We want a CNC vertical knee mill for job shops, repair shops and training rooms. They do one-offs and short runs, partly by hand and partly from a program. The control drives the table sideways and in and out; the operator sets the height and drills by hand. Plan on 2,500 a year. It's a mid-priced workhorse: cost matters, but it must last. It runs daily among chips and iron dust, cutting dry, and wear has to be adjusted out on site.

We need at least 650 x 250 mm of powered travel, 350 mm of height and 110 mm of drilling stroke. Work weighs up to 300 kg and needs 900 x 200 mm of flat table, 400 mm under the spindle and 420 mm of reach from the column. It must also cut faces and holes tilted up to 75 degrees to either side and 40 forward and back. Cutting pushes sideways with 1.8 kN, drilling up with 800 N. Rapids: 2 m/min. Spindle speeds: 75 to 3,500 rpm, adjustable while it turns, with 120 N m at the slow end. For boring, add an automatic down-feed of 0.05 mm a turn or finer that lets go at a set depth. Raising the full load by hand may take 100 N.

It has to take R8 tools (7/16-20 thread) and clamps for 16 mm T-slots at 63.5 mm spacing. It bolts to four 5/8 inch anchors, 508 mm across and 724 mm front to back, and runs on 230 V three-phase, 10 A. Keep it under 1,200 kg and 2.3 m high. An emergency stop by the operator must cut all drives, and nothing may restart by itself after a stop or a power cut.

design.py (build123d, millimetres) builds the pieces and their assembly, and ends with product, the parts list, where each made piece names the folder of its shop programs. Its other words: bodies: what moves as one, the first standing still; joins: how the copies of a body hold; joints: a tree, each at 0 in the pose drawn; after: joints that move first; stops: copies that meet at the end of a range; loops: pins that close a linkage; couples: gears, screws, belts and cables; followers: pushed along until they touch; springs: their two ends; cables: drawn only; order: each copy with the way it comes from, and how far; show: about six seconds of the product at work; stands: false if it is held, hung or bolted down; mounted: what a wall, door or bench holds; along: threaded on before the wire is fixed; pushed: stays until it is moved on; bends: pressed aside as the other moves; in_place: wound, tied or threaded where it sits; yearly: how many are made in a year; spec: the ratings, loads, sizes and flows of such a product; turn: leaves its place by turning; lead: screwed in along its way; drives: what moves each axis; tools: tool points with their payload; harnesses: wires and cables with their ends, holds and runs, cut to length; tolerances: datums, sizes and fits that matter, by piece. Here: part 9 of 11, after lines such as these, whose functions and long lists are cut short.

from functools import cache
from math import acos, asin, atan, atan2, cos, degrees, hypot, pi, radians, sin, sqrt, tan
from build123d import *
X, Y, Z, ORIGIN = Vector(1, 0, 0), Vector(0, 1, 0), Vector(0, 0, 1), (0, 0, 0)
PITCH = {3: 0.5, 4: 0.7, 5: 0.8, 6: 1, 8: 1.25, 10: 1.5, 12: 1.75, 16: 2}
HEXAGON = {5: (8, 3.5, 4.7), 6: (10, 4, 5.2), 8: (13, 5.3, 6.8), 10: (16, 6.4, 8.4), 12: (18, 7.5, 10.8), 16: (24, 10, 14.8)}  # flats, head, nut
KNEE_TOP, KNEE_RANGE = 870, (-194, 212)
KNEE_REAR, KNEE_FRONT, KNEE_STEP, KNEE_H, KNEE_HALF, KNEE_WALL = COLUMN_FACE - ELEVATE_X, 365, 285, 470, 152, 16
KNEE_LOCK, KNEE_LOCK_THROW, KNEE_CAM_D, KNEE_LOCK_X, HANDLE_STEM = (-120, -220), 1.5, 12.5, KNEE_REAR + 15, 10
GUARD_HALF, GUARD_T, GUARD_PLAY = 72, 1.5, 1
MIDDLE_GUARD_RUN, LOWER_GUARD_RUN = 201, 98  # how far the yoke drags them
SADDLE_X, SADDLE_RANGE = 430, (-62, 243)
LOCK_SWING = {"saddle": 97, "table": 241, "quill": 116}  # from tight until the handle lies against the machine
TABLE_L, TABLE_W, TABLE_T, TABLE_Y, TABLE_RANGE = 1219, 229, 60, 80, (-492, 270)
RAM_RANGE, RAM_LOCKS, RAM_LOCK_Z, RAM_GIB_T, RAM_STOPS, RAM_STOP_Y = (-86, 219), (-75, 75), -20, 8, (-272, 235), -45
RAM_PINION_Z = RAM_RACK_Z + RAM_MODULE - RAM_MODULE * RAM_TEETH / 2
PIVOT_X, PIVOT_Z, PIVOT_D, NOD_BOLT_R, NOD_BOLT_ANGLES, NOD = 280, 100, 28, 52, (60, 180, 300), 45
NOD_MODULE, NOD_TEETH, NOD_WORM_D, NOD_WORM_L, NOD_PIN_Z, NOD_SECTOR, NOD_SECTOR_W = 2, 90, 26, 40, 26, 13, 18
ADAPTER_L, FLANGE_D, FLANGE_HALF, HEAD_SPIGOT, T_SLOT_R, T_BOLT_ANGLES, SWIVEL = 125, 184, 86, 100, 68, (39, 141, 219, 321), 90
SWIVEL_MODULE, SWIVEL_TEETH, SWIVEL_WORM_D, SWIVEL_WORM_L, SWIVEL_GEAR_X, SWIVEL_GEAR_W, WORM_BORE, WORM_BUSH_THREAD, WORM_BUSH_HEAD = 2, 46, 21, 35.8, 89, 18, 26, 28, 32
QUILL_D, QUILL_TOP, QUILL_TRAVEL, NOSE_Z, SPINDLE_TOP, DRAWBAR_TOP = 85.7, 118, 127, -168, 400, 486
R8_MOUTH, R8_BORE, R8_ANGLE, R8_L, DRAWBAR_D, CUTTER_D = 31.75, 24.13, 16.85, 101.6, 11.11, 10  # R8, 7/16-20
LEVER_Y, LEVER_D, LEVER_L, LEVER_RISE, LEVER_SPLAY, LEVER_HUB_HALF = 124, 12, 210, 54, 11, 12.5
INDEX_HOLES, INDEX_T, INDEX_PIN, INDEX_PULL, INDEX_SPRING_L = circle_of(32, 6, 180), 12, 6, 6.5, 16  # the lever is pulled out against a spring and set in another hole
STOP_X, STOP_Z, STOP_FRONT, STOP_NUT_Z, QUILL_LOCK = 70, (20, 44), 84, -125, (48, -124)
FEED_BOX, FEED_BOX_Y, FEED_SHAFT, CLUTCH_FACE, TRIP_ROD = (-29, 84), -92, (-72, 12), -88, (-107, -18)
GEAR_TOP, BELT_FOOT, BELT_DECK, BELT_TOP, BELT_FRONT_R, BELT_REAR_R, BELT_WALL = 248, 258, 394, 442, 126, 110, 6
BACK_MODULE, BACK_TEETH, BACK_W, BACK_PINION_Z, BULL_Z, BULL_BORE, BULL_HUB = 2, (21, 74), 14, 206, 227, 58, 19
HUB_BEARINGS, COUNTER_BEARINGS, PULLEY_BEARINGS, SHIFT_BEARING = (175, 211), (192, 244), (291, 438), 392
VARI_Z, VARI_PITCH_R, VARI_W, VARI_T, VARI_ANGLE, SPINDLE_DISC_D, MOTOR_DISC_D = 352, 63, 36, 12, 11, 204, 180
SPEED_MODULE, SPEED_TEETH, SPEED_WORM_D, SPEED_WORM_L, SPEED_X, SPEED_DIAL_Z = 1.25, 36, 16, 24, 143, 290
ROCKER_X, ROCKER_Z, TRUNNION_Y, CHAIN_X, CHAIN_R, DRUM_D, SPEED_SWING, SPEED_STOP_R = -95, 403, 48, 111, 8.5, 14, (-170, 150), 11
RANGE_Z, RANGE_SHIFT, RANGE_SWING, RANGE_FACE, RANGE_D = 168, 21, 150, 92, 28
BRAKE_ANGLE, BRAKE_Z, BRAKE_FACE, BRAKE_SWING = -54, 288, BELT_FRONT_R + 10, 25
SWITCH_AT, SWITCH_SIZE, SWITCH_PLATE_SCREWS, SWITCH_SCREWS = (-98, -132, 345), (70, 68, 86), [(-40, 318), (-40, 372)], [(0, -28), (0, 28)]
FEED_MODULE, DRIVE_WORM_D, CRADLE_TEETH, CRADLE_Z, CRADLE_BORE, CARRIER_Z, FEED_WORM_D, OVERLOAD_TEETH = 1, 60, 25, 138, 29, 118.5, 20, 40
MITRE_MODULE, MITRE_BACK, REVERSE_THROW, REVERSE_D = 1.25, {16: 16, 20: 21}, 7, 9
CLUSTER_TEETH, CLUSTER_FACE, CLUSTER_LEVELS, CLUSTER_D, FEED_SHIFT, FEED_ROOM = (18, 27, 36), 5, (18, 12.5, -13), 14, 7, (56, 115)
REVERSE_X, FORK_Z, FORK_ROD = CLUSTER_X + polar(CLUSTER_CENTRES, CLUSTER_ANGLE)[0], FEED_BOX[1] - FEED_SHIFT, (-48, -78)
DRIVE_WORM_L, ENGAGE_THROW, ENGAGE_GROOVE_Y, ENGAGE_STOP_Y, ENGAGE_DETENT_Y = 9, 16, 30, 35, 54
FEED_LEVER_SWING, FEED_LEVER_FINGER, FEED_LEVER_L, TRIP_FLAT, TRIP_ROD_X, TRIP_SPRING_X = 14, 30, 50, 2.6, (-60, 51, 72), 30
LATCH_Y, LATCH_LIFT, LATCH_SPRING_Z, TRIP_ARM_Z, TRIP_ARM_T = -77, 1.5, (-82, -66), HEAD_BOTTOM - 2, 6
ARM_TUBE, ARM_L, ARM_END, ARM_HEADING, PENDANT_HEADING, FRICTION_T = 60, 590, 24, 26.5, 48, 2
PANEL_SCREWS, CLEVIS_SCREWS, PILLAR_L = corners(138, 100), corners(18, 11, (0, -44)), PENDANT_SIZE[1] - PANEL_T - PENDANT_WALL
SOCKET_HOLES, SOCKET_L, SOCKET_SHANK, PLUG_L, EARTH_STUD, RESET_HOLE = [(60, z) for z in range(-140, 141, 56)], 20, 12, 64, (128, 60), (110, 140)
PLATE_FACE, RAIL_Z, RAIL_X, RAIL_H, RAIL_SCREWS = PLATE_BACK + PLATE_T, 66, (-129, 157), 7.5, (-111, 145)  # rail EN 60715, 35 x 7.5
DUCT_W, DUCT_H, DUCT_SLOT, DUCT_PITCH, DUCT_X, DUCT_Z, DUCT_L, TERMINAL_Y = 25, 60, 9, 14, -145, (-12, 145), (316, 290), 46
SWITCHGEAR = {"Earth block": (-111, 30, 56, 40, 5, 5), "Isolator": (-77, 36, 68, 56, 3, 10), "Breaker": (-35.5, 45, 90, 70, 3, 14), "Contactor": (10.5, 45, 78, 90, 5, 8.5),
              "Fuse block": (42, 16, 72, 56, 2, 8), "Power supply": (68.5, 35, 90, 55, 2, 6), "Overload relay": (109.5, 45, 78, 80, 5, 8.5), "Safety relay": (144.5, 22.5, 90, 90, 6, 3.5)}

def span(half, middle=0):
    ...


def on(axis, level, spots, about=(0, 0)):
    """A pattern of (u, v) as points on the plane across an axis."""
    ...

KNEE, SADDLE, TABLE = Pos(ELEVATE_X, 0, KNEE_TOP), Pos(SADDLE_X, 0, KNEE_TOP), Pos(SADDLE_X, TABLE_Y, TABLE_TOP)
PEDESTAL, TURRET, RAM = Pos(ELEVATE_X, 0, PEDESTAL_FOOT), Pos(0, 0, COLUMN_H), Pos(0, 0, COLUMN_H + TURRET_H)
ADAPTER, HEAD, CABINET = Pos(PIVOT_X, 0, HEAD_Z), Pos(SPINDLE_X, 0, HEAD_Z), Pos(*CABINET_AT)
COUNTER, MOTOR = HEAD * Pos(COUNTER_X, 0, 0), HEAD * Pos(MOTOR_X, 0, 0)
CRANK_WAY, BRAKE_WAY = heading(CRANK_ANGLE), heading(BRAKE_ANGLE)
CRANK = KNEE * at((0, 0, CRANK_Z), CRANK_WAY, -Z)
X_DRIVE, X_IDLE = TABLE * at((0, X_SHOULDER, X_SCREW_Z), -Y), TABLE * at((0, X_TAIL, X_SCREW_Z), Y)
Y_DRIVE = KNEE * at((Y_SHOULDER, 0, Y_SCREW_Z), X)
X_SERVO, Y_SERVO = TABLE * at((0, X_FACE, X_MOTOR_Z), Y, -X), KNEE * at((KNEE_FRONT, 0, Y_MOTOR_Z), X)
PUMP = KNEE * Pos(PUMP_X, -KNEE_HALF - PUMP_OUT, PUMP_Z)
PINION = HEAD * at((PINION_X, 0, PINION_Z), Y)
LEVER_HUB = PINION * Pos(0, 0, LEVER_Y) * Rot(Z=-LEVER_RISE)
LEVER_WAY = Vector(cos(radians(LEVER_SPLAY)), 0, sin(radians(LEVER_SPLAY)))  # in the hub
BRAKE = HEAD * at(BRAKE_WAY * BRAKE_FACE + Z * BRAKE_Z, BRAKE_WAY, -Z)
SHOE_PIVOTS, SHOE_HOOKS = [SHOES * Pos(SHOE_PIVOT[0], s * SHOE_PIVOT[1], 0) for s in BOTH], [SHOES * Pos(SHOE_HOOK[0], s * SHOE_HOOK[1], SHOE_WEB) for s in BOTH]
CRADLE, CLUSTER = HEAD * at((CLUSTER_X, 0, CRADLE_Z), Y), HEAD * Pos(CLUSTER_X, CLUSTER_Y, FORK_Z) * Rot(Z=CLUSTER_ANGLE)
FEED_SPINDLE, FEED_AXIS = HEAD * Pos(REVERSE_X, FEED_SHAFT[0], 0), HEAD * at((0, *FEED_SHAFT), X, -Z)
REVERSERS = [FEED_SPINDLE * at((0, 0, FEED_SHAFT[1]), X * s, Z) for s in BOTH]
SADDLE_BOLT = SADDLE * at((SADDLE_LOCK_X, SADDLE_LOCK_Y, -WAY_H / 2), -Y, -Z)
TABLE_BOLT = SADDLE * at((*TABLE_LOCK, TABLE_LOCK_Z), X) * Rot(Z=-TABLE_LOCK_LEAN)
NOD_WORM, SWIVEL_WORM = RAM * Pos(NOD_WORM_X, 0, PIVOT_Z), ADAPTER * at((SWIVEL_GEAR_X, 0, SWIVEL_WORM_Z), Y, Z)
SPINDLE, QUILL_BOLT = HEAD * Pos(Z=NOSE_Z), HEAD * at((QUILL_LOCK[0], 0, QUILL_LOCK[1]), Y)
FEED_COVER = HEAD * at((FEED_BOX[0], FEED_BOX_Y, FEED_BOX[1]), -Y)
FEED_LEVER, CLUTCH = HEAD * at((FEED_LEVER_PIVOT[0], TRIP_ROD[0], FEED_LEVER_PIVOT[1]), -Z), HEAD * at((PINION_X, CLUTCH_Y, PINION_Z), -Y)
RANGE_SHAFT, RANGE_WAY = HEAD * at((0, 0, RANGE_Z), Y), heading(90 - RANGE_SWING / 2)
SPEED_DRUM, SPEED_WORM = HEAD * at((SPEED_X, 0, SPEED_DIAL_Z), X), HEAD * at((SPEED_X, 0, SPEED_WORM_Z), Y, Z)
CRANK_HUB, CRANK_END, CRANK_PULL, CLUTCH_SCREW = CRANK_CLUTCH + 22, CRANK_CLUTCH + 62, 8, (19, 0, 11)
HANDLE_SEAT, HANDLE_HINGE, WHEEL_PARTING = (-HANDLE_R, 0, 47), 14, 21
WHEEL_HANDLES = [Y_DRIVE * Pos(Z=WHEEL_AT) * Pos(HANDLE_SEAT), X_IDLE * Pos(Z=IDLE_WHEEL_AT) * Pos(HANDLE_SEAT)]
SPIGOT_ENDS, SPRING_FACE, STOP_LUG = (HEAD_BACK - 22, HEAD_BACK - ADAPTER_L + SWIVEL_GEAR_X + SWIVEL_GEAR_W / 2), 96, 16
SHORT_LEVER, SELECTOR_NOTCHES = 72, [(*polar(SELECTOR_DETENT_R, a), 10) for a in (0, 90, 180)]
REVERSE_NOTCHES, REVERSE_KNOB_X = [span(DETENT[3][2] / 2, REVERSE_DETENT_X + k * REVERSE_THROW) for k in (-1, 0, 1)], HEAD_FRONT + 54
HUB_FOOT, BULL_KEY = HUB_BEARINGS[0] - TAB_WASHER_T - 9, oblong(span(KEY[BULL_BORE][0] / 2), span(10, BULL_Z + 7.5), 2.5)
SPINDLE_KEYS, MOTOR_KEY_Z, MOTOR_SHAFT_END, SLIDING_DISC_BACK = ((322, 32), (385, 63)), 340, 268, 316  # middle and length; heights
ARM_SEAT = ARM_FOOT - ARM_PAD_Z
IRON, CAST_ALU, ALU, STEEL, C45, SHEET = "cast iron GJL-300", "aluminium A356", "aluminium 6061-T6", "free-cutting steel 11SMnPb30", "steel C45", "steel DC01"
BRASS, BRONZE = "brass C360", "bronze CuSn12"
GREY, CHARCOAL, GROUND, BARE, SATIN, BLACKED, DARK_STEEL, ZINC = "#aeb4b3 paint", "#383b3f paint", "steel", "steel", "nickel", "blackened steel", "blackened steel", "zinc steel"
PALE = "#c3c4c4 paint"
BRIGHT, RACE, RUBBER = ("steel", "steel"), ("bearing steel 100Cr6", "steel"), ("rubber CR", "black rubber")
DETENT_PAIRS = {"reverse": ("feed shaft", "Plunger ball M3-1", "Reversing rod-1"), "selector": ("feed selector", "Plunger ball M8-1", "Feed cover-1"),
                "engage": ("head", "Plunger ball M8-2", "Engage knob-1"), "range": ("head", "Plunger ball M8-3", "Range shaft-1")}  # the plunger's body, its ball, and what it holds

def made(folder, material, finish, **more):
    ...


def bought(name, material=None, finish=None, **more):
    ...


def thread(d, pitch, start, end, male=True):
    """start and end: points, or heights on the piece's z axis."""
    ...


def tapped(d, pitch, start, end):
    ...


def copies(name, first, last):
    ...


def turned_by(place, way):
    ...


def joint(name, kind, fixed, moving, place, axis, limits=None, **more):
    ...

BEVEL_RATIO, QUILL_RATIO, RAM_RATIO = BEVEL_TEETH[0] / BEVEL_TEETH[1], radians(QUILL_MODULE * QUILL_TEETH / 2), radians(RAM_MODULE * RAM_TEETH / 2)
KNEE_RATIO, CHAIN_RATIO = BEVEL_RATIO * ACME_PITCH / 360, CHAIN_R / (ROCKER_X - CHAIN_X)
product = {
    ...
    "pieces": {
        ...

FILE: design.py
        "Dirt shield": made("dirt_shield", STEEL, BARE),
        "Oil strainer": made("oil_strainer", "felt", "dark grey felt"),
        "Set screw M4x4": bought("ISO4026 M4x4"),
        "Stop knob": made("stop_knob", STEEL, SATIN),
        "Cap screw M6x25": bought("ISO4762 M6x25"),
        "Micrometer lock nut": made("micrometer_lock_nut", STEEL, SATIN, threads=[tapped(12, 1.25, 0, 6)]),
        "Micrometer nut": made("micrometer_nut", STEEL, SATIN, threads=[tapped(12, 1.25, 0, 12)]),
        "Micrometer screw": made("micrometer_screw", STEEL, BARE, threads=[thread(12, 1.25, STOP_NUT_Z, STOP_Z[1] - 2), thread(8, 1.25, STOP_Z[1] + STOP_LUG, STOP_Z[1] + STOP_LUG + 8.5)]),
        "Washer M8": bought("ISO7089 M8"),
        "Lock nut M8": bought("all-metal prevailing torque nut M8", "steel", ZINC, threads=[tapped(8, 1.25, 0, HEXAGON[8][2])]),
        "Reverse trip lever": made("reverse_trip_lever", C45, BLACKED),
        "Grooved stud 4x16": bought("round head grooved pin ISO 8746, 4 x 16", "steel", ZINC),
        "Quill lock bolt": made("quill_lock_bolt", STEEL, SATIN, threads=[thread(8, 1.25, -34, 0), tapped(8, 1.25, (0, 9, 62), (0, -9, 62))]),
        "Quill lock handle": made("quill_lock_handle", STEEL, DARK_STEEL, threads=[thread(8, 1.25, -4, 11)]),
        "Quill pinion": made("quill_pinion", "alloy steel 42CrMo4", BARE),
        "Clock spring": bought("clock spring, strip 0.6 x 25, 0.53 N m a turn, wound 3 turns at fitting", "spring steel", BLACKED, flexible=True),
        "Spring cover": made("spring_cover", SHEET, SATIN),
        "Button screw M4x10": bought("ISO7380 M4x10"),
        "Lever hub": made("lever_hub", STEEL, SATIN, threads=[tapped(LEVER_D, PITCH[LEVER_D], LEVER_WAY * 10, LEVER_WAY * 22)]),
        "Index hub": made("index_hub", STEEL, SATIN),
        "Dowel 6x16": bought("ISO2338 6x16"),
        "Index spring": bought("compression spring, ground ends, wire 1.4, 20 across, 24 free", "spring steel", BLACKED),
        "Dowel 5x40": bought("ISO2338 5x40"),
        "Quill lever": made("quill_lever", C45, SATIN, threads=[thread(LEVER_D, PITCH[LEVER_D], 10, 26), thread(8, 1.25, LEVER_L - 11.5, LEVER_L)]),
        "Ball knob 25": bought("ball knob DIN 319, 25 M8", "bakelite", "black plastic", threads=[tapped(8, 1.25, -10.5, 2)]),
        "Worm carrier": made("worm_carrier", STEEL, BARE),
        "Bearing 6908 inner ring": bought("ball bearing 6908-2RS, 40 x 62 x 12", *RACE),
        "Bearing 6908 outer ring": bought("ball bearing 6908-2RS, 40 x 62 x 12", *RACE),
        "Feed drive worm": made("feed_drive_worm", C45, BARE),
        "Cluster sleeve": made("cluster_sleeve", C45, BARE),
        "Middle cluster gear": made("middle_cluster_gear", C45, BARE),
        "Feed fork": made("feed_fork", BRASS, "brass"),
        "Large cluster gear": made("large_cluster_gear", C45, BARE),
        "Dowel 6x60": bought("ISO2338 6x60"),
        "Cluster shaft": made("cluster_shaft", C45, BARE),
        "Mitre gear 16": bought("hardened stock mitre gear, module 1.25, 16 teeth, bore 8", C45, BLACKED),
        "Cradle shaft": made("cradle_shaft", C45, BARE),
        "Feed drive wheel": made("feed_drive_wheel", BRONZE, "bronze"),
        "Cradle bush": made("cradle_bush", BRONZE, "bronze"),
        "Engage knob": made("engage_knob", STEEL, BLACKED),
        "Set screw M5x5": bought("ISO4026 M5x5"),
        "Set screw M6x20": bought("ISO4026 M6x20"),
        "Ball plunger M8": bought("spring ball plunger GN 615, M8 x 16, 18 to 31 N", "steel", BLACKED, threads=[thread(8, 1.25, 0.1, 16.1)]),
        "Plunger ball M8": bought("spring ball plunger GN 615, M8 x 16, 18 to 31 N", *RACE),
        "Ball plunger M3": bought("spring ball plunger GN 615, M3 x 7, 3 to 4.5 N", "steel", BLACKED, threads=[thread(3, 0.5, 0.1, 7.1)]),
        "Plunger ball M3": bought("spring ball plunger GN 615, M3 x 7, 3 to 4.5 N", *RACE),
        "Oil cup": bought("elbow oil cup with spring lid DIN 3410, M6", "brass", SATIN, threads=[thread(6, 1, -5, 0)]),
        "Middle feed gear": made("middle_feed_gear", C45, BARE),
        "Slow feed gear": made("slow_feed_gear", C45, BARE),
        "Fast feed gear": made("fast_feed_gear", C45, BARE),
        "Mitre gear 20": bought("hardened stock mitre gear, module 1.25, 20 teeth, bore 8", C45, BLACKED),
        "Feed spindle": made("feed_spindle", C45, BARE),
        "Dowel 3x14": bought("ISO2338 3x14"),
        "Reversing hub": made("reversing_hub", BRONZE, "bronze"),
        "Reversing mitre": bought("hardened stock mitre gear, module 1.25, 20 teeth, bore 12", C45, BLACKED),
        "Feed worm": made("feed_worm", "alloy steel 42CrMo4", BARE),
        "Feed shaft": made("feed_shaft", C45, BARE),
        "Dowel 3x16": bought("ISO2338 3x16"),
        "Reversing rod": made("reversing_rod", STEEL, SATIN, threads=[thread(5, 0.8, REVERSE_KNOB_X, REVERSE_KNOB_X + 8)]),
        "Reversing knob": made("reversing_knob", STEEL, SATIN, threads=[tapped(5, 0.8, 0, 8)]),
        "Dowel 3x12": bought("ISO2338 3x12"),
        "Overload wheel": made("overload_wheel", "bronze CuAl10", "bronze"),
        "Retaining ring 16": bought("retaining ring DIN 471, 16 x 1", "spring steel", BLACKED, flexible=True),
        "Release spring": bought("compression spring, ground ends, wire 0.8, 7.8 across, 24 free", "spring steel", BLACKED),
        "Clutch ring": made("clutch_ring", C45, BARE),
        "Clutch ball": bought("steel ball DIN 5401, 6", *RACE),
        "Overload springs": bought("stack of five disc springs DIN 2093, 20 x 8.2 x 0.7, 6.75 free", "spring steel", BLACKED),
        "Clutch plunger": made("clutch_plunger", C45, BARE),
        "Button screw M3x10": bought("ISO7380 M3x10"),
        "Feed cover": made("feed_cover", ALU, "aluminium"),
        "Dowel 3x10": bought("ISO2338 3x10"),
        "Feed shifter": made("feed_shifter", STEEL, BARE),
        "Feed selector": made("feed_selector", STEEL, SATIN),
        "Stud M8x25": bought("stud DIN 939, M8 x 25", "steel", ZINC, threads=[thread(8, 1.25, 0, 10), thread(8, 1.25, 19, 35)]),
        "Dowel 3x20": bought("ISO2338 3x20"),
        "Button screw M4x16": bought("ISO7380 M4x16"),
        "Feed bush": made("feed_bush", STEEL, BLACKED, threads=[thread(24, 1.5, -20, -3)]),
        "Clutch cover": made("clutch_cover", CAST_ALU, GREY),
        "Trip rod": made("trip_rod", C45, BARE),
        "Trip bracket": made("trip_bracket", CAST_ALU, GREY),
        "Trip spring": bought("compression spring, ground ends, wire 1.2, 12.5 across, 32 free", "spring steel", BLACKED),
        "Trip shaft": made("trip_shaft", C45, BLACKED),
        "Feed lever": made("feed_lever", STEEL, BLACKED, threads=[thread(8, 1.25, FEED_LEVER_L - 10, FEED_LEVER_L)]),
        "Latch spring": bought("compression spring, ground ends, wire 1.6, 9.6 across, 24 free", "spring steel", BLACKED),
        "Trip plunger": made("trip_plunger", C45, BARE, threads=[thread(6, 1, TRIP_ARM_Z - TRIP_ARM_T - 7, TRIP_ARM_Z + 8)]),
        "Nut M6": bought("ISO4032 M6"),
        "Trip arm": made("trip_arm", "mild steel S235", BLACKED),
        "Button screw M6x16": bought("ISO7380 M6x16"),
        "Shoulder screw": bought("shoulder screw ISO 7379, 8 x 10 M6", "steel", BLACKED, threads=[thread(6, 1, -11, 0)]),
        "Ball knob 20": bought("ball knob DIN 319, 20 M8", "bakelite", "black plastic", threads=[tapped(8, 1.25, -8.4, 2)]),
        "Swivel worm": made("swivel_worm", "alloy steel 42CrMo4", BARE),
        "Worm bush": made("worm_bush", BRONZE, "bronze", threads=[thread(WORM_BUSH_THREAD, 1.5, 46, 61)]),
        "Reader block": made("reader_block", ALU, "aluminium"),
        "Lower scale post": made("lower_scale_post", ALU, "aluminium"),
        "Upper scale post": made("upper_scale_post", ALU, CHARCOAL),
        "Scale bar": bought("digital quill scale, 150 travel, with display", "stainless steel", DARK_STEEL),
        "Scale reader": bought("digital quill scale, 150 travel, with display", "ABS", "#3a3a3c plastic", grams=160),
        "Button screw M5x40": bought("ISO7380 M5x40"),
        "Cap screw M5x75": bought("ISO4762 M5x75"),
        "Cap screw M4x50": bought("ISO4762 M4x50"),
        "Gear housing": made("gear_housing", CAST_ALU, GREY),
        "Cap screw M10x25": bought("ISO4762 M10x25"),
        "Spline hub": made("spline_hub", "alloy steel 42CrMo4", BARE, threads=[thread(40, 1.5, HUB_FOOT, HUB_BEARINGS[0])]),
        "Key 16x10x20": bought("parallel key DIN 6885 B 16 x 10 x 20", *BRIGHT),
        "Key 5x5x25": bought("parallel key DIN 6885 A 5 x 5 x 25", *BRIGHT),
        "Grease nipple": bought("grease nipple DIN 71412 A, M6", "steel", ZINC, threads=[thread(6, 1, -4.5, 1)]),
        "Bull gear": made("bull_gear", "alloy steel 42CrMo4", BARE),
        "Bearing sleeve": made("bearing_sleeve", C45, BARE),
        "Hub spacer": made("hub_spacer", STEEL, BARE),
        "Locknut KM8": bought("bearing locknut KM8, M40 x 1.5", *BRIGHT, threads=[tapped(40, 1.5, 0, 9)]),
        "Countershaft": made("countershaft", "alloy steel 42CrMo4", BARE),
        "Bearing 6203 inner ring": bought("BEARING 6203"),
        "Bearing 6203 outer ring": bought("BEARING 6203"),
        "Range shaft": made("range_shaft", STEEL, SATIN, threads=[tapped(8, 1.25, RANGE_WAY * -5 + Z * (RANGE_FACE + 12), RANGE_WAY * 13 + Z * (RANGE_FACE + 12))]),
        "Short lever": made("short_lever", STEEL, SATIN, threads=[thread(8, 1.25, -4, 12), thread(8, 1.25, SHORT_LEVER - 12, SHORT_LEVER)]),
        "Belt housing base": made("belt_housing_base", CAST_ALU, PALE),
        "Counter pulley": made("counter_pulley", ALU, "aluminium"),
        "Pulley hub": made("pulley_hub", "alloy steel 42CrMo4", BARE),
        "Brake bearing cap": made("brake_bearing_cap", IRON, BARE),
        "Bearing 6008 inner ring": bought("BEARING 6008"),
        "Bearing 6008 outer ring": bought("BEARING 6008"),
        "Key 12x6x32": bought("parallel key DIN 6885-3 A 12 x 6 x 32", *BRIGHT),
        "Fixed spindle disc": made("fixed_spindle_disc", IRON, BARE),
        "Key 12x6x63": bought("parallel key DIN 6885-3 A 12 x 6 x 63", *BRIGHT),
        "Sliding spindle disc": made("sliding_spindle_disc", IRON, BARE),
        "Spindle disc bush": made("spindle_disc_bush", "acetal (POM)", "black plastic"),
        "Bearing 6011 inner ring": bought("BEARING 6011"),
        "Bearing 6011 outer ring": bought("BEARING 6011"),
        "Shift housing": made("shift_housing", ALU, "aluminium"),
        "Speed change plate": made("speed_change_plate", "mild steel S235", BLACKED),
        "Retaining ring 40": bought("retaining ring DIN 471, 40 x 1.75", "spring steel", BLACKED, flexible=True),
        "Chain stud": bought("end stud M4 of the speed change chain", "steel", ZINC, threads=[thread(4, 0.7, -5, 5)]),
        "Dowel 5x16": bought("ISO2338 5x16"),
        "Cap screw M6x40": bought("ISO4762 M6x40"),
        "Left brake shoe": made("left_brake_shoe", CAST_ALU, "aluminium"),
        "Right brake shoe": made("right_brake_shoe", CAST_ALU, "aluminium"),
        "Brake lining": bought("woven brake lining 16 x 4, 155 long", "phenolic laminate", "brown plastic"),
        "Brake spring": bought("tension spring with hooks, wire 1, 7 across, 32 free", "spring steel", BLACKED),
        "Belt housing": made("belt_housing", CAST_ALU, PALE),
        "Brake shaft": made("brake_shaft", STEEL, DARK_STEEL, threads=[tapped(8, 1.25, (12, 0, 11), (-5, 0, 11))]),
        "Set screw M5x10": bought("ISO4026 M5x10"),
        "Back gear belt": bought("toothed belt 480-8M-30, high-torque grade", *RUBBER),
        "Dowel 6x40": bought("ISO2338 6x40"),
        "Top bearing cap": made("top_bearing_cap", ALU, PALE),
        "Bearing 6007 inner ring": bought("BEARING 6007"),
        "Bearing 6007 outer ring": bought("BEARING 6007"),
        "Spindle motor case": bought("three-phase flange motor 1.5 kW, 230 V, 1725 rpm, with spring-applied brake 15 N m fed from its terminals", "steel", GREY, grams=25000),
        "Spindle motor shaft": bought("three-phase flange motor 1.5 kW, 230 V, 1725 rpm, with spring-applied brake 15 N m fed from its terminals", *BRIGHT, threads=[tapped(8, 1.25, MOTOR_SHAFT_END - BELT_DECK, MOTOR_SHAFT_END - BELT_DECK + 19)]),
        "Key 8x7x90": bought("parallel key DIN 6885 A 8 x 7 x 90", *BRIGHT),
        "Fixed motor disc": made("fixed_motor_disc", IRON, BARE),
        "Sliding motor disc": made("sliding_motor_disc", IRON, BARE),
        "Motor disc bush": made("motor_disc_bush", "acetal (POM)", "black plastic"),
        "Disc spring": bought("compression spring, ground ends, wire 6, 64 across, 76 free", "spring steel", BLACKED),
        "Spring collar": made("spring_collar", STEEL, BLACKED),
        "Hex bolt M8x20": bought("ISO4017 M8x20"),
        "Vari belt": bought("variable-speed belt 36 x 12, pitch length 890", *RUBBER),
        "Motor pulley cover": made("motor_pulley_cover", ALU, PALE),
        "Cap screw M4x12": bought("ISO4762 M4x12"),
        "Dial housing": made("dial_housing", CAST_ALU, PALE),
        "Speed drum": made("speed_drum", BRASS, "brass"),
        "Speed dial": made("speed_dial", ALU, CHARCOAL),
        "Speed worm": made("speed_worm", STEEL, BARE),
        "Speed wheel": made("speed_wheel", ALU, "aluminium"),
        "Speed handle": made("speed_handle", STEEL, BLACKED, threads=[thread(6, 1, -7, 0)]),
        "Cap screw M5x35": bought("ISO4762 M5x35"),
        "Drum switch": bought("reversing drum switch, three-pole, 230 V 10 A, with no-volt contactor and start button", "steel", "#9a9da1 paint", grams=850, threads=[tapped(5, 0.8, s, (s[0], -10, s[2])) for s in on(Y, 0, SWITCH_SCREWS)]),
        "Switch handle": bought("reversing drum switch, three-pole, 230 V 10 A, with no-volt contactor and start button", "bakelite", "#c8283c plastic"),
        "Switch plate": made("switch_plate", "mild steel S235", "#77797c paint"),
        "Button screw M5x12": bought("ISO7380 M5x12"),
        "Button screw M6x12": bought("ISO7380 M6x12"),
        "Collet": bought("R8 spring collet 10", *RACE, threads=[tapped(DRAWBAR_D, 1.27, R8_L - 22, R8_L)]),
        "End mill": bought("end mill 10, four flutes", *RACE),
        "Drawbar washer": made("drawbar_washer", C45, BARE),
        "Drawbar": made("drawbar", "alloy steel 42CrMo4", BARE, threads=[thread(DRAWBAR_D, 1.27, NOSE_Z + R8_L - 20 - SPINDLE_TOP, NOSE_Z + R8_L + 10 - SPINDLE_TOP)]),
        "Drawbar head": made("drawbar_head", "alloy steel 42CrMo4", BARE),
        "Arm bracket": made("arm_bracket", CAST_ALU, "#6b6e72 paint"),
        "Cap screw M12x30": bought("ISO4762 M12x30"),
        "Friction washer": bought("fibre washer 20 x 40 x 2", "phenolic laminate", "black plastic"),
        "Pendant arm": made("pendant_arm", "mild steel S235", CHARCOAL),
        "Tube plug": bought("ribbed plug for square tube 60 x 3", "LDPE", "black plastic"),
        "Arm post": made("arm_post", C45, DARK_STEEL, threads=[thread(16, 2, -ARM_SEAT - 21, -ARM_SEAT)]),
        "Washer M16": bought("ISO7089 M16"),
        "Nut M16": bought("ISO4032 M16"),
        "Arm pivot": made("arm_pivot", STEEL, DARK_STEEL, threads=[thread(16, 2, -15, 0)]),
        "Wave washer M20": bought("DIN137 M20"),
        "Set screw M6x16": bought("ISO4026 M6x16"),
        "Pendant case": made("pendant_case", CAST_ALU, CHARCOAL),
        "Control board": made("control_board", "FR4", "green plastic"),
        "Pendant bracket": made("pendant_bracket", ALU, CHARCOAL, threads=[tapped(16, 2, -FRICTION_T, -18)]),
        "Button screw M6x10": bought("ISO7380 M6x10"),
        "Cable gland": bought("cable gland M16 x 1.5, for 5 to 10", "PA6", "black plastic", threads=[thread(16, 1.5, -10, 0)]),
        "Gland nut": bought("gland lock nut M16 x 1.5", "PA6", "black plastic", threads=[tapped(16, 1.5, 0, 5)]),
        "Stop button": bought("emergency stop button 22, two opening contacts, twist to release", "PA6", "#c0281e plastic", threads=[thread(22, 1, -14, 0)]),
        "Stop button nut": bought("ring nut M22 x 1", "PA6", "black plastic", threads=[tapped(22, 1, 0, 6)]),
        "Pendant panel": made("pendant_panel", ALU, CHARCOAL),
        "Display": bought("LCD module 8 inch, 12 V 6 W", "glass", "#20261f plastic", grams=380),
        "Button screw M3x5": bought("ISO7380 M3x5"),
        "Button screw M3x6": bought("ISO7380 M3x6"),
        "Keypad foil": bought("sealed membrane keypad, 34 keys, self-adhesive", "PET", "#b4b6b0 plastic"),
        "Keypad key": bought("sealed membrane keypad, 34 keys, self-adhesive", "PET", "#4a4c4c plastic"),
        "Hex spacer": bought("hex spacer M4 x 100, male and female", "steel", ZINC, threads=[thread(4, 0.7, -4, 0), tapped(4, 0.7, PILLAR_L, PILLAR_L - 10)]),
        "Cap screw M4x10": bought("ISO4762 M4x10"),
        "Cable hanger": made("cable_hanger", ALU, CHARCOAL),
        "Button screw M4x20": bought("ISO7380 M4x20"),
        "Cabinet": made("cabinet", SHEET, CHARCOAL),
        "Cabinet end": made("cabinet_end", SHEET, CHARCOAL),
        "Clinch nut M4": bought("CLINCH M4"),
        "Clinch nut M6": bought("CLINCH M6"),
        "Standoff M3x10": bought("STANDOFF M3x10"),
        "Standoff M5x14": bought("STANDOFF M5x14"),
        "Earth stud": bought("STUD M5x16"),
        "Nut M5": bought("ISO4032 M5"),
        "Mounting plate": made("mounting_plate", "galvanised steel DX51D", ZINC),
        "Transformer": bought("toroidal transformer 230 V to 115 V, 500 VA, with thermal fuse", "copper", "#d8c9a0 plastic", grams=4100),
        "Wide washer M6": bought("washer ISO 7093 M6, 6.4 x 18 x 1.6", *BRIGHT),
        "Cap screw M6x60": bought("ISO4762 M6x60"),
        "Interface board": made("interface_board", "FR4", "green plastic"),
        "DIN rail": bought(f"DIN rail EN 60715 35 x 7.5, {RAIL_X[1] - RAIL_X[0]} long", "steel", ZINC),
        "Button screw M4x6": bought("ISO7380 M4x6"),
        "Earth block": bought("earth terminal block, five ways of 4 mm2, with rail clip", "PA6", "#5aa63c plastic", grams=60),
        "Isolator": bought("main switch, three-pole, 400 V 16 A, with rail clip and shaft", "PA6", "#c9cbc8 plastic", grams=110),
        "Isolator shaft": bought("main switch, three-pole, 400 V 16 A, with rail clip and shaft", "steel", ZINC),
        "Isolator plate": bought("padlockable door-coupling handle 22", "PA6", "#e8c21a plastic", threads=[thread(22, 1, -10, 0)]),
        "Isolator knob": bought("padlockable door-coupling handle 22", "PA6", "#c0281e plastic"),
        "Isolator nut": bought("ring nut M22 x 1", "PA6", "black plastic", threads=[tapped(22, 1, 0, 6)]),
        "Breaker": bought("motor protection circuit breaker, three-pole, 400 V 10 A, with rail clip", "PA6", "#c9cbc8 plastic", grams=290),
        "Contactor": bought("contactor, three-pole, 400 V 12 A, coil 12 V 4 W, with mirror contact and rail clip", "PA6", "#55585a plastic", grams=480),
        "Fuse block": bought("fuse terminals, two poles, 250 V 5 A slow, with rail clip", "PA6", "#8c8e8c plastic", grams=40),
        "Power supply": bought("power supply 230 V to 12 V 30 W, fused, class II, with rail clip", "PC", "#55585a plastic", grams=120),
        "Overload relay": bought("thermal overload relay, three-pole, 400 V, 5.5 to 8 A set to 6 A, class 10, trips on a lost phase, hand reset only, with rail clip", "PA6", "#55585a plastic", grams=210),
        "Safety relay": bought("safety relay 12 V 2 W, two channels with cross-fault detection, monitored reset, contacts 6 A, with rail clip", "PA6", "#d9b52c plastic", grams=190),
        "Reset button": bought("push button 22, one closing contact, 24 V 1 A, with leads", "PA6", "#2c5fa8 plastic", threads=[thread(22, 1, -12, 0)]),
        "Reset button nut": bought("ring nut M22 x 1", "PA6", "black plastic", threads=[tapped(22, 1, 0, 6)]),
        "Upright duct": bought("slotted wiring duct 25 x 60, 316 long", "PVC", "#8c8e8c plastic"),
        "Upright duct cover": bought("cover for wiring duct 25, 316 long", "PVC", "#8c8e8c plastic"),
        "Cross duct": bought(f"slotted wiring duct 25 x 60, {DUCT_L[1]} long", "PVC", "#8c8e8c plastic"),
        "Cross duct cover": bought(f"cover for wiring duct 25, {DUCT_L[1]} long", "PVC", "#8c8e8c plastic"),
        "Lid gasket": made("lid_gasket", "foam", "black rubber"),
        "Panel socket": bought("M23 panel socket, M20 x 1.5 shank", "brass", SATIN, threads=[thread(20, 1.5, -12, 0), thread(23, 1, 8, SOCKET_L)]),
        "Socket nut": bought("lock nut M20 x 1.5", "brass", SATIN, threads=[tapped(20, 1.5, 0, 4)]),
        "Cabinet lid": made("cabinet_lid", SHEET, CHARCOAL),
        "Twin clamp": bought("twin cable clamp 2 x 12, in two halves", "aluminium", "aluminium"),
        "Button screw M6x35": bought("ISO7380 M6x35"),
        "Cable clip": bought("P-clip 5", "PA6", "black plastic"),
        "Cable plug": bought("M23 cable plug with screen clamp", "zinc", SATIN, threads=[tapped(23, 1, 8, SOCKET_L)]),
        "Name plate": made("name_plate", "aluminium 5052-H32", "#e0505a paint"),
        "Grooved stud": bought("round head grooved pin ISO 8746, 3 x 8", "steel", ZINC),
        "Tie mount": bought("self-adhesive cable tie mount 19 x 19", "PA6", "white plastic"),
    },
    "bodies": {
        "frame": ["Column-1"],
        "turret": ["Spider-1", "Turret-1", *copies("Cap screw M12x160", 1, 4), "Ram gib-1", *copies("Set screw M12x45", 1, 2), *copies("Ram clamp", 1, 2),
            *copies("Hex bolt M12x40", 1, 2), "Set screw M6x12-1"],
        "door": ["Column door-1"],
        "main switch": ["Isolator shaft-1", "Isolator knob-1"],
        "latch": ["Latch knob-1", "Wave washer M12-1", "Latch cam-1", "Button screw M5x10-1"],
        "elevating screw": ["Elevating screw-1", "Stop washer-1", "Cap screw M8x20-1", "Bearing 6306 inner ring-1", "Key 6x6x16-1", "Bevel gear-1", "Wide washer M12-1", "Thin nut M12-1"],
        "knee": ["Knee-1", "Set screw M6x5-1", "Bearing 6306 outer ring-1", "Thrust retainer-1", *copies("Cap screw M6x20", 4, 10), *copies("Cap screw M6x20", 15, 16), "Bearing 6004 outer ring-1",
            "Knee gib-1", "Gib screw-1", *copies("Knee felt", 1, 2), *copies("Knee wiper plate", 1, 2), *copies("Button screw M5x16", 1, 4), "Bearing 6204 outer ring-1",
            "Crank bearing cap-1", *copies("Cap screw M5x16", 1, 6), "Core plug-1", "Set screw M6x8-1", "Y drive housing-1", *copies("Cap screw M8x25", 13, 16),
            *copies("Bearing 7204 outer ring", 1, 2), "Bearing retainer-1", "Y servo case-1", "Y belt-1", "Y belt cover-1", *copies("Washer M6", 1, 4), *copies("Button screw M4x12", 1, 6),
            "Oil pump-1", "Oil tank-1", *copies("Cap screw M4x16", 1, 4), "Oil elbow-1"],
        "crank": ["Bearing 6004 inner ring-1", "Bevel pinion-1", "Crank shaft-1", *copies("Key 5x5x20", 1, 2), "Set screw M6x6-1", "Bearing 6204 inner ring-1", "Crank spacer-1",
            "Dial holder-1", "Dial-1", "Dial nut-1", "Key 5x5x20-7", "Crank clutch-1", "Set screw M6x8-2", "Wide washer M8-1", "Button screw M8x16-1"],
        "crank arm": ["Knee crank-1", "Crank handle-1"],
        "knee plunger": ["Knee lock plunger-1"],
        "knee lock": ["Knee lock shaft-1", "Knee lock hub-1", "Lock handle-1"],
        "chip guard": ["Lower chip guard-1"],
        "middle chip guard": ["Middle chip guard-1"],
        "saddle": ["Upper chip guard-1", "Saddle-1", *copies("Set screw M6x5", 2, 9), "Saddle gib-1", *copies("Gib screw", 2, 3), "Nut yoke-1", *copies("Cap screw M8x20", 2, 5), "Y ball nut-1",
            *copies("Cap screw M8x25", 1, 12), "X ball nut-1", "Table gib-1", *copies("Saddle felt", 1, 2), *copies("Saddle wiper plate", 1, 2),
            *copies("Button screw M5x16", 5, 12), "Saddle lock plunger-1", "Table lock plunger-1", "Oil manifold-1", *copies("Oil tube", 1, 5),
            *copies("Cap screw M5x30", 1, 2)],
        "y screw": ["Y ball screw-1", *copies("Bearing 7204 inner ring", 1, 2), "Locknut KM4-1", *copies("Key 5x5x20", 3, 4), "Screw pulley-1", "Dial holder-2", "Dial-2",
            "Dial nut-2", "Handwheel-1", "Washer M12-1", "Nut M12-1", "Screw pulley flange-1", "Wheel handle hinge-1"],
        "y handle": ["Wheel handle-1"],
        "x screw": ["X ball screw-1", *copies("Bearing 7204 inner ring", 3, 4), "Locknut KM4-2", *copies("Key 5x5x20", 5, 6), "Screw pulley-2", *copies("Washer M12", 2, 3),
            *copies("Nut M12", 2, 3), "Bearing 6204 inner ring-2", "Dial holder-3", "Dial-3", "Dial nut-3", "Handwheel-2", "Screw pulley flange-2", "Wheel handle hinge-2"],
        "x handle": ["Wheel handle-2"],
        "table": ["Table-1", *copies("Cap screw M8x16", 1, 2), "X drive housing-1", *copies("Cap screw M8x30", 1, 8), *copies("Bearing 7204 outer ring", 3, 4),
            "Bearing retainer-2", *copies("Cap screw M5x16", 7, 17), "X servo case-1", "X motor plate-1", *copies("Cap screw M6x20", 11, 14), "X belt-1",
            "Table end bracket-1", "Bearing 6204 outer ring-2", *copies("Washer M6", 5, 8), "X belt cover-1", *copies("Button screw M4x12", 13, 16)],
        "saddle lock": ["Lock bolt-1", "Lock handle-2"],
        "table lock": ["Lock bolt-2", "Lock handle-3"],
        "y rotor": ["Y servo shaft-1", "Servo pulley-1", "Servo pulley flange-1", "Set screw M5x6-1"],
        "x rotor": ["X servo shaft-1", "Servo pulley-2", "Servo pulley flange-2", "Set screw M5x6-2"],
        "pump plunger": ["Oil pump plunger-1"],
        "ram": ["Ram-1", "Ram rack-1", *copies("Cap screw M6x16", 1, 2), *copies("Cap screw M8x16", 3, 4), "Pivot pin-1", *copies("Washer M12", 4, 6),
            *copies("Hex bolt M12x170", 1, 3), "Arm bracket-1", *copies("Cap screw M12x30", 1, 2), "Dowel 5x16-3", "Friction washer-1", "Arm post-1", "Washer M16-1", "Nut M16-1",
            *copies("Cable clip", 2, 3), *copies("Button screw M4x10", 6, 7), "Wave washer M20-1", "Set screw M6x16-1"],
        "ram pinion": ["Ram pinion-1", "Lock handle-4"],
        "nod worm": ["Nod worm-1", *copies("Thrust washer", 1, 2), "Nod worm shaft-1", "Dowel 4x20-1"],
        "adapter": ["Ram adapter-1", "Worm bush-1"],

        "head": [*copies("T bolt", 1, 4), "Quill housing-1", "Swivel gear-1", *copies("Dowel 8x30", 1, 2), *copies("Dowel 6x16", 2, 7), "Grooved stud 4x16-1",
                 *copies("Cap screw M6x20", 17, 25), "Tapped lock sleeve-1", "Plain lock sleeve-1",
            *copies("Ball plunger M8", 2, 3), *copies("Oil cup", 1, 2), "Set screw M6x20-1", "Clock spring-1", "Spring cover-1", *copies("Button screw M4x10", 1, 4),
            "Button screw M4x10-5", "Worm carrier-1", "Bearing 6908 outer ring-1", "Dowel 6x60-1", "Cradle bush-1", "Feed cover-1", "Dowel 3x10-1", "Latch spring-1",
            *copies("Button screw M4x16", 1, 4), "Feed bush-1", "Clutch cover-1", "Trip spring-1", "Trip bracket-1", *copies("Button screw M5x16", 13, 14),
            *copies("Shoulder screw", 1, 2), *copies("Washer M12", 7, 10), *copies("Nut M12", 4, 7), "Lower scale post-1", "Upper scale post-1", "Scale bar-1",
            "Button screw M5x40-1", "Cap screw M5x75-1", "Gear housing-1", "Grease nipple-1", *copies("Cap screw M10x25", 1, 3), *copies("Bearing 6203 outer ring", 1, 2), "Set screw M6x6-2",
            "Belt housing base-1", *copies("Cap screw M6x16", 3, 9), "Brake bearing cap-1", "Bearing 6008 outer ring-1", *copies("Cap screw M6x40", 1, 3),
            "Belt housing-1", "Set screw M5x10-1", "Back gear belt-1", "Dowel 6x40-1", "Top bearing cap-1", "Bearing 6007 outer ring-1", "Spindle motor case-1",
            *copies("Hex bolt M8x20", 1, 4), "Vari belt-1", "Motor pulley cover-1", *copies("Cap screw M4x12", 1, 3), "Dial housing-1", "Set screw M6x12-2",
            *copies("Cap screw M5x35", 1, 4), "Drum switch-1", "Switch plate-1", *copies("Button screw M5x12", 1, 2), *copies("Button screw M6x12", 1, 2), "Cable clip-1"],
        "quill": ["Quill-1", *copies("Bearing 7207 outer ring", 1, 2), "Outer spacer-1", "Nosepiece-1", "Bearing 6206 outer ring-1", "Dirt shield-1", "Oil strainer-1", "Set screw M4x4-1",
                  "Stop knob-1", "Cap screw M6x25-1",
            "Reader block-1", "Scale reader-1", *copies("Cap screw M4x50", 1, 2)],
        "spindle": ["Spindle-1", "Set screw M4x6-1", *copies("Bearing 7207 inner ring", 1, 2), "Inner spacer-1", "Tab washer MB7-1", "Locknut KM7-1", "Bearing 6206 inner ring-1", "Collet-1",
            "End mill-1", "Drawbar washer-1", "Drawbar-1", "Drawbar head-1", "Dowel 4x20-2"],
        "quill lock": ["Quill lock bolt-1", "Quill lock handle-1"],
        "quill lever": ["Quill pinion-1", "Index hub-1", "Dowel 5x40-1", "Retaining ring 16-1", "Release spring-1", "Index spring-1", "Wide washer M8-3", "Button screw M8x16-3"],
        "lever hub": ["Lever hub-1", "Dowel 6x16-1", "Quill lever-1", "Ball knob 25-1"],
        "feed clutch": ["Clutch ring-1", *copies("Clutch ball", 1, 3), "Overload springs-1", "Clutch plunger-1", "Button screw M3x10-1"],
        "feed drive": ["Bearing 6908 inner ring-1", "Feed drive worm-1", "Retaining ring 40-2"],
        "cluster": ["Cluster sleeve-1", "Middle cluster gear-1", "Large cluster gear-1"],
        "feed fork": ["Feed fork-1"],
        "cluster shaft": ["Cluster shaft-1", "Mitre gear 16-1"],
        "cradle shaft": ["Cradle shaft-1", "Mitre gear 16-2"],
        "engage knob": ["Engage knob-1", "Set screw M5x5-1"],
        "drive wheel": ["Feed drive wheel-1"],
        "feed spindle": ["Middle feed gear-1", "Slow feed gear-1", "Fast feed gear-1", "Mitre gear 20-1", "Feed spindle-1", *copies("Dowel 3x14", 1, 3)],
        "rear mitre": ["Reversing hub-1", "Reversing mitre-1"],
        "front mitre": ["Reversing hub-2", "Reversing mitre-2"],
        "feed shaft": ["Feed worm-1", "Feed shaft-1", "Dowel 3x16-1", "Ball plunger M3-1"],
        "reversing rod": ["Reversing rod-1", "Reversing knob-1", "Dowel 3x12-1"],
        "overload wheel": ["Overload wheel-1"],
        "feed selector": ["Feed shifter-1", "Feed selector-1", "Dowel 3x20-1", "Ball plunger M8-1", "Stud M8x25-1", "Ball knob 25-2"],
        "feed lever": ["Trip shaft-1", "Retaining ring 16-2", "Feed lever-1", "Ball knob 20-1"],
        "trip rod": ["Trip rod-1"],
        "feed trip": ["Micrometer screw-1", "Micrometer lock nut-1", "Micrometer nut-1", "Washer M8-1", "Lock nut M8-1", "Dowel 4x20-3",
                      "Trip arm-1", "Button screw M6x16-1", "Trip plunger-1", *copies("Nut M6", 1, 2)],
        "reverse trip": ["Reverse trip lever-1"],
        **{f"{name} detent": [copy] for name, (_, copy, _) in DETENT_PAIRS.items()},
        "swivel worm": ["Swivel worm-1"],
        "spline hub": ["Spline hub-1", "Key 16x10x20-1", "Bull gear-1", *copies("Bearing 6908 inner ring", 2, 3), "Hub spacer-1", "Tab washer MB8-1", "Locknut KM8-1"],
        "range sleeve": ["Bearing sleeve-1", *copies("Bearing 6908 outer ring", 2, 3)],
        "countershaft": ["Countershaft-1", *copies("Bearing 6203 inner ring", 1, 2), *copies("Key 5x5x25", 1, 2), "Counter pulley-1", "Wide washer M8-2", "Button screw M8x16-2"],
        "range lever": ["Range shaft-1", "Short lever-1", "Ball knob 25-3"],
        "spindle pulley": ["Pulley hub-1", "Retaining ring 40-1", "Bearing 6008 inner ring-1", "Key 12x6x32-1", "Fixed spindle disc-1", "Key 12x6x63-1", "Bearing 6007 inner ring-1"],
        "spindle disc": ["Sliding spindle disc-1", "Spindle disc bush-1", "Bearing 6011 inner ring-1"],
        "speed shift": ["Bearing 6011 outer ring-1", "Shift housing-1"],
        "speed plate": ["Speed change plate-1", "Chain stud-1", *copies("Dowel 5x16", 1, 2)],
        "left shoe": ["Left brake shoe-1", "Brake lining-1", "Dowel 3x16-2", "Brake spring-1"],
        "right shoe": ["Right brake shoe-1", "Brake lining-2", "Dowel 3x16-3"],
        "brake lever": ["Brake shaft-1", "Short lever-2", "Ball knob 20-2"],
        "spindle rotor": ["Spindle motor shaft-1", "Key 8x7x90-1", "Fixed motor disc-1", "Disc spring-1", "Spring collar-1", "Cap screw M8x20-6"],
        "motor disc": ["Sliding motor disc-1", "Motor disc bush-1"],
        "speed dial": ["Speed drum-1", "Set screw M4x5-1", "Speed dial-1", "Dowel 3x10-3"],
        "speed wheel": ["Speed worm-1", "Speed wheel-1", "Speed handle-1", "Dowel 3x20-2"],
        "switch handle": ["Switch handle-1"],
        "pendant arm": ["Pendant arm-1", *copies("Tube plug", 1, 2), "Cable hanger-1", *copies("Button screw M4x20", 1, 3)],
        "pendant": ["Friction washer-2", "Pendant case-1", "Pendant bracket-1", *copies("Button screw M6x10", 1, 4), "Dowel 5x16-4", "Cable gland-1", "Gland nut-1",
            "Stop button-1", "Stop button nut-1", "Pendant panel-1", "Display-1", *copies("Button screw M3x5", 1, 4), *copies("Button screw M3x6", 1, 4), "Keypad foil-1", *copies("Keypad key", 1, 34),
            *copies("Hex spacer", 1, 4), *copies("Cap screw M4x10", 1, 4), "Arm pivot-1", "Wave washer M20-2", "Set screw M6x16-2", "Control board-1"],
    },
    "joins": [
        *([stud, "Column-1", "press"] for stud in copies("Grooved stud", 1, 4)),
        ["Dowel 8x40-1", "Column-1", "press"], ["Dowel 8x40-2", "Column-1", "press"], ["Core plug-1", "Knee-1", "press"], ["Oil tube-1", "Oil manifold-1", "crimp"],
        ["Oil tube-2", "Oil manifold-1", "crimp"], ["Oil tube-3", "Oil manifold-1", "crimp"], ["Oil tube-4", "Oil manifold-1", "crimp"],
        ["Oil tube-5", "Oil manifold-1", "crimp"], ["Dowel 4x20-1", "Nod worm shaft-1", "press"], ["Pivot pin-1", "Ram-1", "press"],
        ["Bearing 6206 inner ring-1", "Spindle-1", "press"], ["Bearing 6206 outer ring-1", "Quill-1", "press"], ["Dowel 5x40-1", "Quill pinion-1", "press"],
        ["Dowel 5x40-1", "Index hub-1", "press"], ["Bearing 6908 outer ring-1", "Worm carrier-1", "press"], ["Feed drive worm-1", "Bearing 6908 inner ring-1", "press"],
        ["Worm carrier-1", "Quill housing-1", "press"], ["Middle cluster gear-1", "Cluster sleeve-1", "press"], ["Large cluster gear-1", "Cluster sleeve-1", "press"],
        ["Dowel 6x60-1", "Quill housing-1", "press"], ["Mitre gear 16-1", "Cluster shaft-1", "press"], ["Feed lever-1", "Trip shaft-1", "press"],
        ["Mitre gear 16-2", "Cradle shaft-1", "press"], ["Cradle bush-1", "Quill housing-1", "press"], ["Slow feed gear-1", "Middle feed gear-1", "press"],
        ["Dowel 3x14-1", "Feed spindle-1", "press"], ["Dowel 3x14-2", "Feed spindle-1", "press"], ["Dowel 3x14-3", "Feed spindle-1", "press"],
        ["Reversing mitre-1", "Reversing hub-1", "press"], ["Reversing mitre-2", "Reversing hub-2", "press"], ["Dowel 3x16-1", "Feed shaft-1", "press"],
        ["Dowel 3x12-1", "Reversing rod-1", "press"], ["Dowel 3x10-1", "Feed cover-1", "press"], ["Dowel 3x20-1", "Feed shifter-1", "press"],
        *([copy, "Clutch ring-1", "press"] for copy in copies("Clutch ball", 1, 3)), ["Bearing 6908 outer ring-2", "Bearing sleeve-1", "press"],
        ["Bearing 6908 outer ring-3", "Bearing sleeve-1", "press"], ["Bearing 6203 inner ring-1", "Countershaft-1", "press"],
        ["Bearing 6203 inner ring-2", "Countershaft-1", "press"], ["Belt housing base-1", "Bearing 6203 outer ring-2", "press"],
        ["Bearing 6008 inner ring-1", "Pulley hub-1", "press"], ["Bearing 6008 outer ring-1", "Brake bearing cap-1", "press"],
        ["Fixed spindle disc-1", "Pulley hub-1", "press"], ["Bearing 6011 inner ring-1", "Sliding spindle disc-1", "press"],
        ["Shift housing-1", "Bearing 6011 outer ring-1", "press"], ["Dowel 5x16-1", "Speed change plate-1", "press"], ["Dowel 5x16-2", "Speed change plate-1", "press"],
        ["Dowel 3x16-2", "Left brake shoe-1", "press"], ["Dowel 3x16-3", "Right brake shoe-1", "press"], ["Dowel 6x40-1", "Belt housing-1", "press"],
        ["Bearing 6007 outer ring-1", "Top bearing cap-1", "press"], ["Fixed motor disc-1", "Spindle motor shaft-1", "press"], ["Speed dial-1", "Speed drum-1", "press"],
        ["Dowel 3x10-3", "Speed drum-1", "press"], ["Dowel 3x20-2", "Speed worm-1", "press"], ["End mill-1", "Collet-1", "clamp"],
        ["Dowel 5x16-3", "Arm bracket-1", "press"], ["Tube plug-1", "Pendant arm-1", "press"], ["Tube plug-2", "Pendant arm-1", "press"],
        ["Dowel 5x16-4", "Pendant bracket-1", "press"], ["Keypad foil-1", "Pendant panel-1", "glue"],
        ["Dirt shield-1", "Quill-1", "press"], ["Oil strainer-1", "Dirt shield-1", "glue"], ["Bull gear-1", "Spline hub-1", "press"],
        ["Brake lining-1", "Left brake shoe-1", "glue"], ["Brake lining-2", "Right brake shoe-1", "glue"], ["Spindle disc bush-1", "Sliding spindle disc-1", "press"],
        ["Motor disc bush-1", "Sliding motor disc-1", "press"], ["Drawbar head-1", "Drawbar-1", "press"], ["Dowel 4x20-2", "Drawbar head-1", "press"],
        *([handle, shaft, "press"] for handle, shaft in zip(copies("Lock handle", 1, 4), ("Knee lock shaft-1", "Lock bolt-1", "Lock bolt-2", "Ram pinion-1"))),
        *([f"{pulley} flange-{k}", f"{pulley}-{k}", "press"] for pulley in ("Servo pulley", "Screw pulley") for k in (1, 2)),
        *([pin, "Quill housing-1", "press"] for pin in (*copies("Dowel 8x30", 1, 2), "Grooved stud 4x16-1")),
        *([pin, "Gear housing-1", "press"] for pin in copies("Dowel 6x16", 2, 3)), *([pin, "Belt housing base-1", "press"] for pin in copies("Dowel 6x16", 4, 7)),
        ["Dowel 6x16-1", "Lever hub-1", "press"], ["Dowel 4x20-3", "Micrometer screw-1", "press"],
        *([end, "Cabinet-1", "weld"] for end in copies("Cabinet end", 1, 2)),  # spot welds in the laps
        *([part, "Cabinet-1", "press"] for part in (*copies("Clinch nut M4", 1, 6), *copies("Standoff M5x14", 1, 4), "Earth stud-1")),
        *([part, "Mounting plate-1", "press"] for part in ("Clinch nut M6-1", *copies("Standoff M3x10", 1, 4))),
        *([f"{name}-1", "DIN rail-1", "clamp"] for name in SWITCHGEAR),
        ["Upright duct cover-1", "Upright duct-1", "snap"], ["Cross duct cover-1", "Cross duct-1", "snap"], ["Cross duct cover-2", "Cross duct-2", "snap"],
        ["Lid gasket-1", "Cabinet lid-1", "glue"], *([mount, "Cabinet-1", "glue"] for mount in copies("Tie mount", 1, 2)),
    ],
    "joints": [
        joint("knee", "slide", "frame", "knee", KNEE, Z, KNEE_RANGE),
        joint("elevating screw", "hinge", "knee", "elevating screw", KNEE, Z),
        joint("knee crank", "hinge", "knee", "crank", CRANK, CRANK_WAY, [v / KNEE_RATIO for v in KNEE_RANGE]),
        joint("crank clutch", "slide", "crank", "crank arm", CRANK * Pos(Z=CRANK_HUB), CRANK_WAY, [0, CRANK_PULL], holds_by="hand"),
        joint("knee lock", "hinge", "knee", "knee lock", KNEE * Pos(KNEE_STEP, *KNEE_LOCK), X, [-30, 10], holds_by=["Knee lock shaft-1", "Knee lock plunger-1"]),
        joint("knee plunger", "slide", "knee", "knee plunger", KNEE * Pos(KNEE_LOCK_X, *KNEE_LOCK), Y, [-0.3, KNEE_LOCK_THROW / 2]),
        joint("oil pump", "slide", "knee", "pump plunger", PUMP, Z, [0, 25]),
        joint("y axis", "slide", "knee", "saddle", SADDLE, X, SADDLE_RANGE),
        joint("y screw", "hinge", "knee", "y screw", Y_DRIVE, X),
        joint("y motor", "hinge", "knee", "y rotor", Y_SERVO, X),
        joint("chip guard", "slide", "knee", "chip guard", SADDLE, X, [-GUARD_PLAY, LOWER_GUARD_RUN + GUARD_PLAY]),
        joint("middle chip guard", "slide", "knee", "middle chip guard", SADDLE, X, [-GUARD_PLAY, MIDDLE_GUARD_RUN + GUARD_PLAY]),
        joint("saddle lock", "screw", "saddle", "saddle lock", SADDLE_BOLT, -Y, [0, LOCK_SWING["saddle"]], pitch=1.75, holds_by=["Lock bolt-1", "Saddle lock plunger-1"]),
        joint("table lock", "screw", "saddle", "table lock", TABLE_BOLT, X, [0, LOCK_SWING["table"]], pitch=1.75, holds_by=["Lock bolt-2", "Table lock plunger-1"]),
        joint("x axis", "slide", "saddle", "table", TABLE, Y, TABLE_RANGE),
        joint("x screw", "hinge", "table", "x screw", X_DRIVE, Y),
        joint("x motor", "hinge", "table", "x rotor", X_SERVO, Y),
        *(joint(f"{axis} handle", "hinge", f"{axis} screw", f"{axis} handle", seat * Pos(Z=HANDLE_HINGE), turned_by(seat, Y), [0, 90], holds_by=[f"Wheel handle hinge-{k}", f"Wheel handle-{k}"])
          for k, (axis, seat) in enumerate(zip("yx", WHEEL_HANDLES), 1)),
        joint("turret", "hinge", "frame", "turret", TURRET, Z, holds_by=["Spider-1", "Column-1"]),
        joint("ram", "slide", "turret", "ram", RAM, X, RAM_RANGE, holds_by=["Ram clamp-1", "Ram-1"]),
        joint("ram pinion", "hinge", "turret", "ram pinion", RAM * Pos(Z=RAM_PINION_Z), Y, [v / RAM_RATIO for v in RAM_RANGE]),
        joint("nod", "hinge", "ram", "adapter", ADAPTER, Y, span(NOD)),
        joint("nod worm", "hinge", "ram", "nod worm", NOD_WORM, Z, span(NOD * NOD_TEETH)),
        joint("swivel", "hinge", "adapter", "head", HEAD, X, span(SWIVEL)),
        joint("swivel worm", "hinge", "adapter", "swivel worm", SWIVEL_WORM, Y, span(SWIVEL * SWIVEL_TEETH), after={"pendant arm": 90}),
        joint("quill", "slide", "head", "quill", HEAD, Z, [-QUILL_TRAVEL, 0], holds_by=["Plain lock sleeve-1", "Quill-1"]),
        joint("quill lever", "hinge", "head", "quill lever", PINION, Y, [0, QUILL_TRAVEL / QUILL_RATIO], holds_by=["Plain lock sleeve-1", "Quill-1"]),
        joint("lever index", "slide", "quill lever", "lever hub", LEVER_HUB, Y, [0, INDEX_PULL]),
        joint("quill lock", "screw", "head", "quill lock", QUILL_BOLT, Y, [0, LOCK_SWING["quill"]], pitch=1.25, holds_by=["Quill lock bolt-1", "Plain lock sleeve-1"]),
        joint("spindle", "hinge", "quill", "spindle", SPINDLE, Z),
        joint("range shift", "slide", "head", "range sleeve", HEAD * Pos(Z=RANGE_Z), Z, [-RANGE_SHIFT, 0]),
        joint("range lever", "hinge", "head", "range lever", RANGE_SHAFT, Y, [0, RANGE_SWING], holds_by=DETENT_PAIRS["range"][1:]),
        joint("spline hub", "hinge", "range sleeve", "spline hub", HEAD * Pos(Z=BULL_Z), Z),
        joint("spindle pulley", "hinge", "head", "spindle pulley", HEAD * Pos(Z=VARI_Z), Z),
        joint("countershaft", "hinge", "head", "countershaft", COUNTER * Pos(Z=BULL_Z), Z),
        joint("spindle motor", "hinge", "head", "spindle rotor", MOTOR * Pos(Z=VARI_Z), Z),
        joint("speed dial", "hinge", "head", "speed dial", SPEED_DRUM, X, SPEED_SWING),
        joint("speed wheel", "hinge", "head", "speed wheel", SPEED_WORM, Y, [-a * SPEED_TEETH for a in SPEED_SWING[::-1]]),
        joint("speed plate", "hinge", "head", "speed plate", HEAD * Pos(ROCKER_X, 0, ROCKER_Z), Y, [a * CHAIN_RATIO for a in SPEED_SWING[::-1]], holds_by="load"),
        joint("speed shift", "slide", "head", "speed shift", HEAD * Pos(Z=ROCKER_Z), Z, [ROCKER_X * sin(radians(a * CHAIN_RATIO)) for a in SPEED_SWING]),
        joint("spindle disc", "hinge", "speed shift", "spindle disc", HEAD * Pos(Z=ROCKER_Z), Z),
        joint("motor disc", "slide", "spindle rotor", "motor disc", MOTOR * Pos(Z=SLIDING_DISC_BACK), Z, [-14, 9]),
        joint("left shoe", "hinge", "head", "left shoe", SHOE_PIVOTS[0], Z, [-1, 0]),
        joint("right shoe", "hinge", "head", "right shoe", SHOE_PIVOTS[1], Z, [0, 1]),
        joint("brake lever", "hinge", "head", "brake lever", BRAKE, BRAKE_WAY, span(BRAKE_SWING), holds_by="hand"),
        joint("feed selector", "hinge", "head", "feed selector", FEED_COVER, Y, [0, 180], holds_by=DETENT_PAIRS["selector"][1:]),
        joint("feed drive", "hinge", "head", "feed drive", HEAD * Pos(Z=CRADLE_Z), Z),
        joint("feed engage", "slide", "head", "engage knob", CRADLE * Pos(Z=ENGAGE_STOP_Y), Y, [0, ENGAGE_THROW], holds_by=DETENT_PAIRS["engage"][1:]),
        joint("drive wheel", "hinge", "engage knob", "drive wheel", CRADLE, Y),
        joint("cradle shaft", "hinge", "head", "cradle shaft", CRADLE, Y),
        joint("cluster shaft", "hinge", "head", "cluster shaft", CLUSTER, Z),
        joint("feed fork", "slide", "head", "feed fork", CLUSTER, Z, [0, 2 * FEED_SHIFT]),
        joint("cluster", "hinge", "feed fork", "cluster", CLUSTER, Z),
        joint("feed spindle", "hinge", "head", "feed spindle", FEED_SPINDLE * Pos(Z=FORK_Z), Z),
        joint("rear mitre", "hinge", "head", "rear mitre", REVERSERS[0], X),
        joint("front mitre", "hinge", "head", "front mitre", REVERSERS[1], X),
        joint("feed shaft", "hinge", "head", "feed shaft", FEED_AXIS, X),
        joint("feed reverse", "slide", "feed shaft", "reversing rod", FEED_AXIS, X, span(REVERSE_THROW), holds_by=DETENT_PAIRS["reverse"][1:]),
        joint("overload wheel", "hinge", "head", "overload wheel", PINION * Pos(Z=FEED_SHAFT[0]), Y),
        joint("feed lever", "hinge", "head", "feed lever", FEED_LEVER, Y, [-FEED_LEVER_SWING, 0], holds_by=["Trip plunger-1", "Trip shaft-1"], after={"quill lever": 20}),
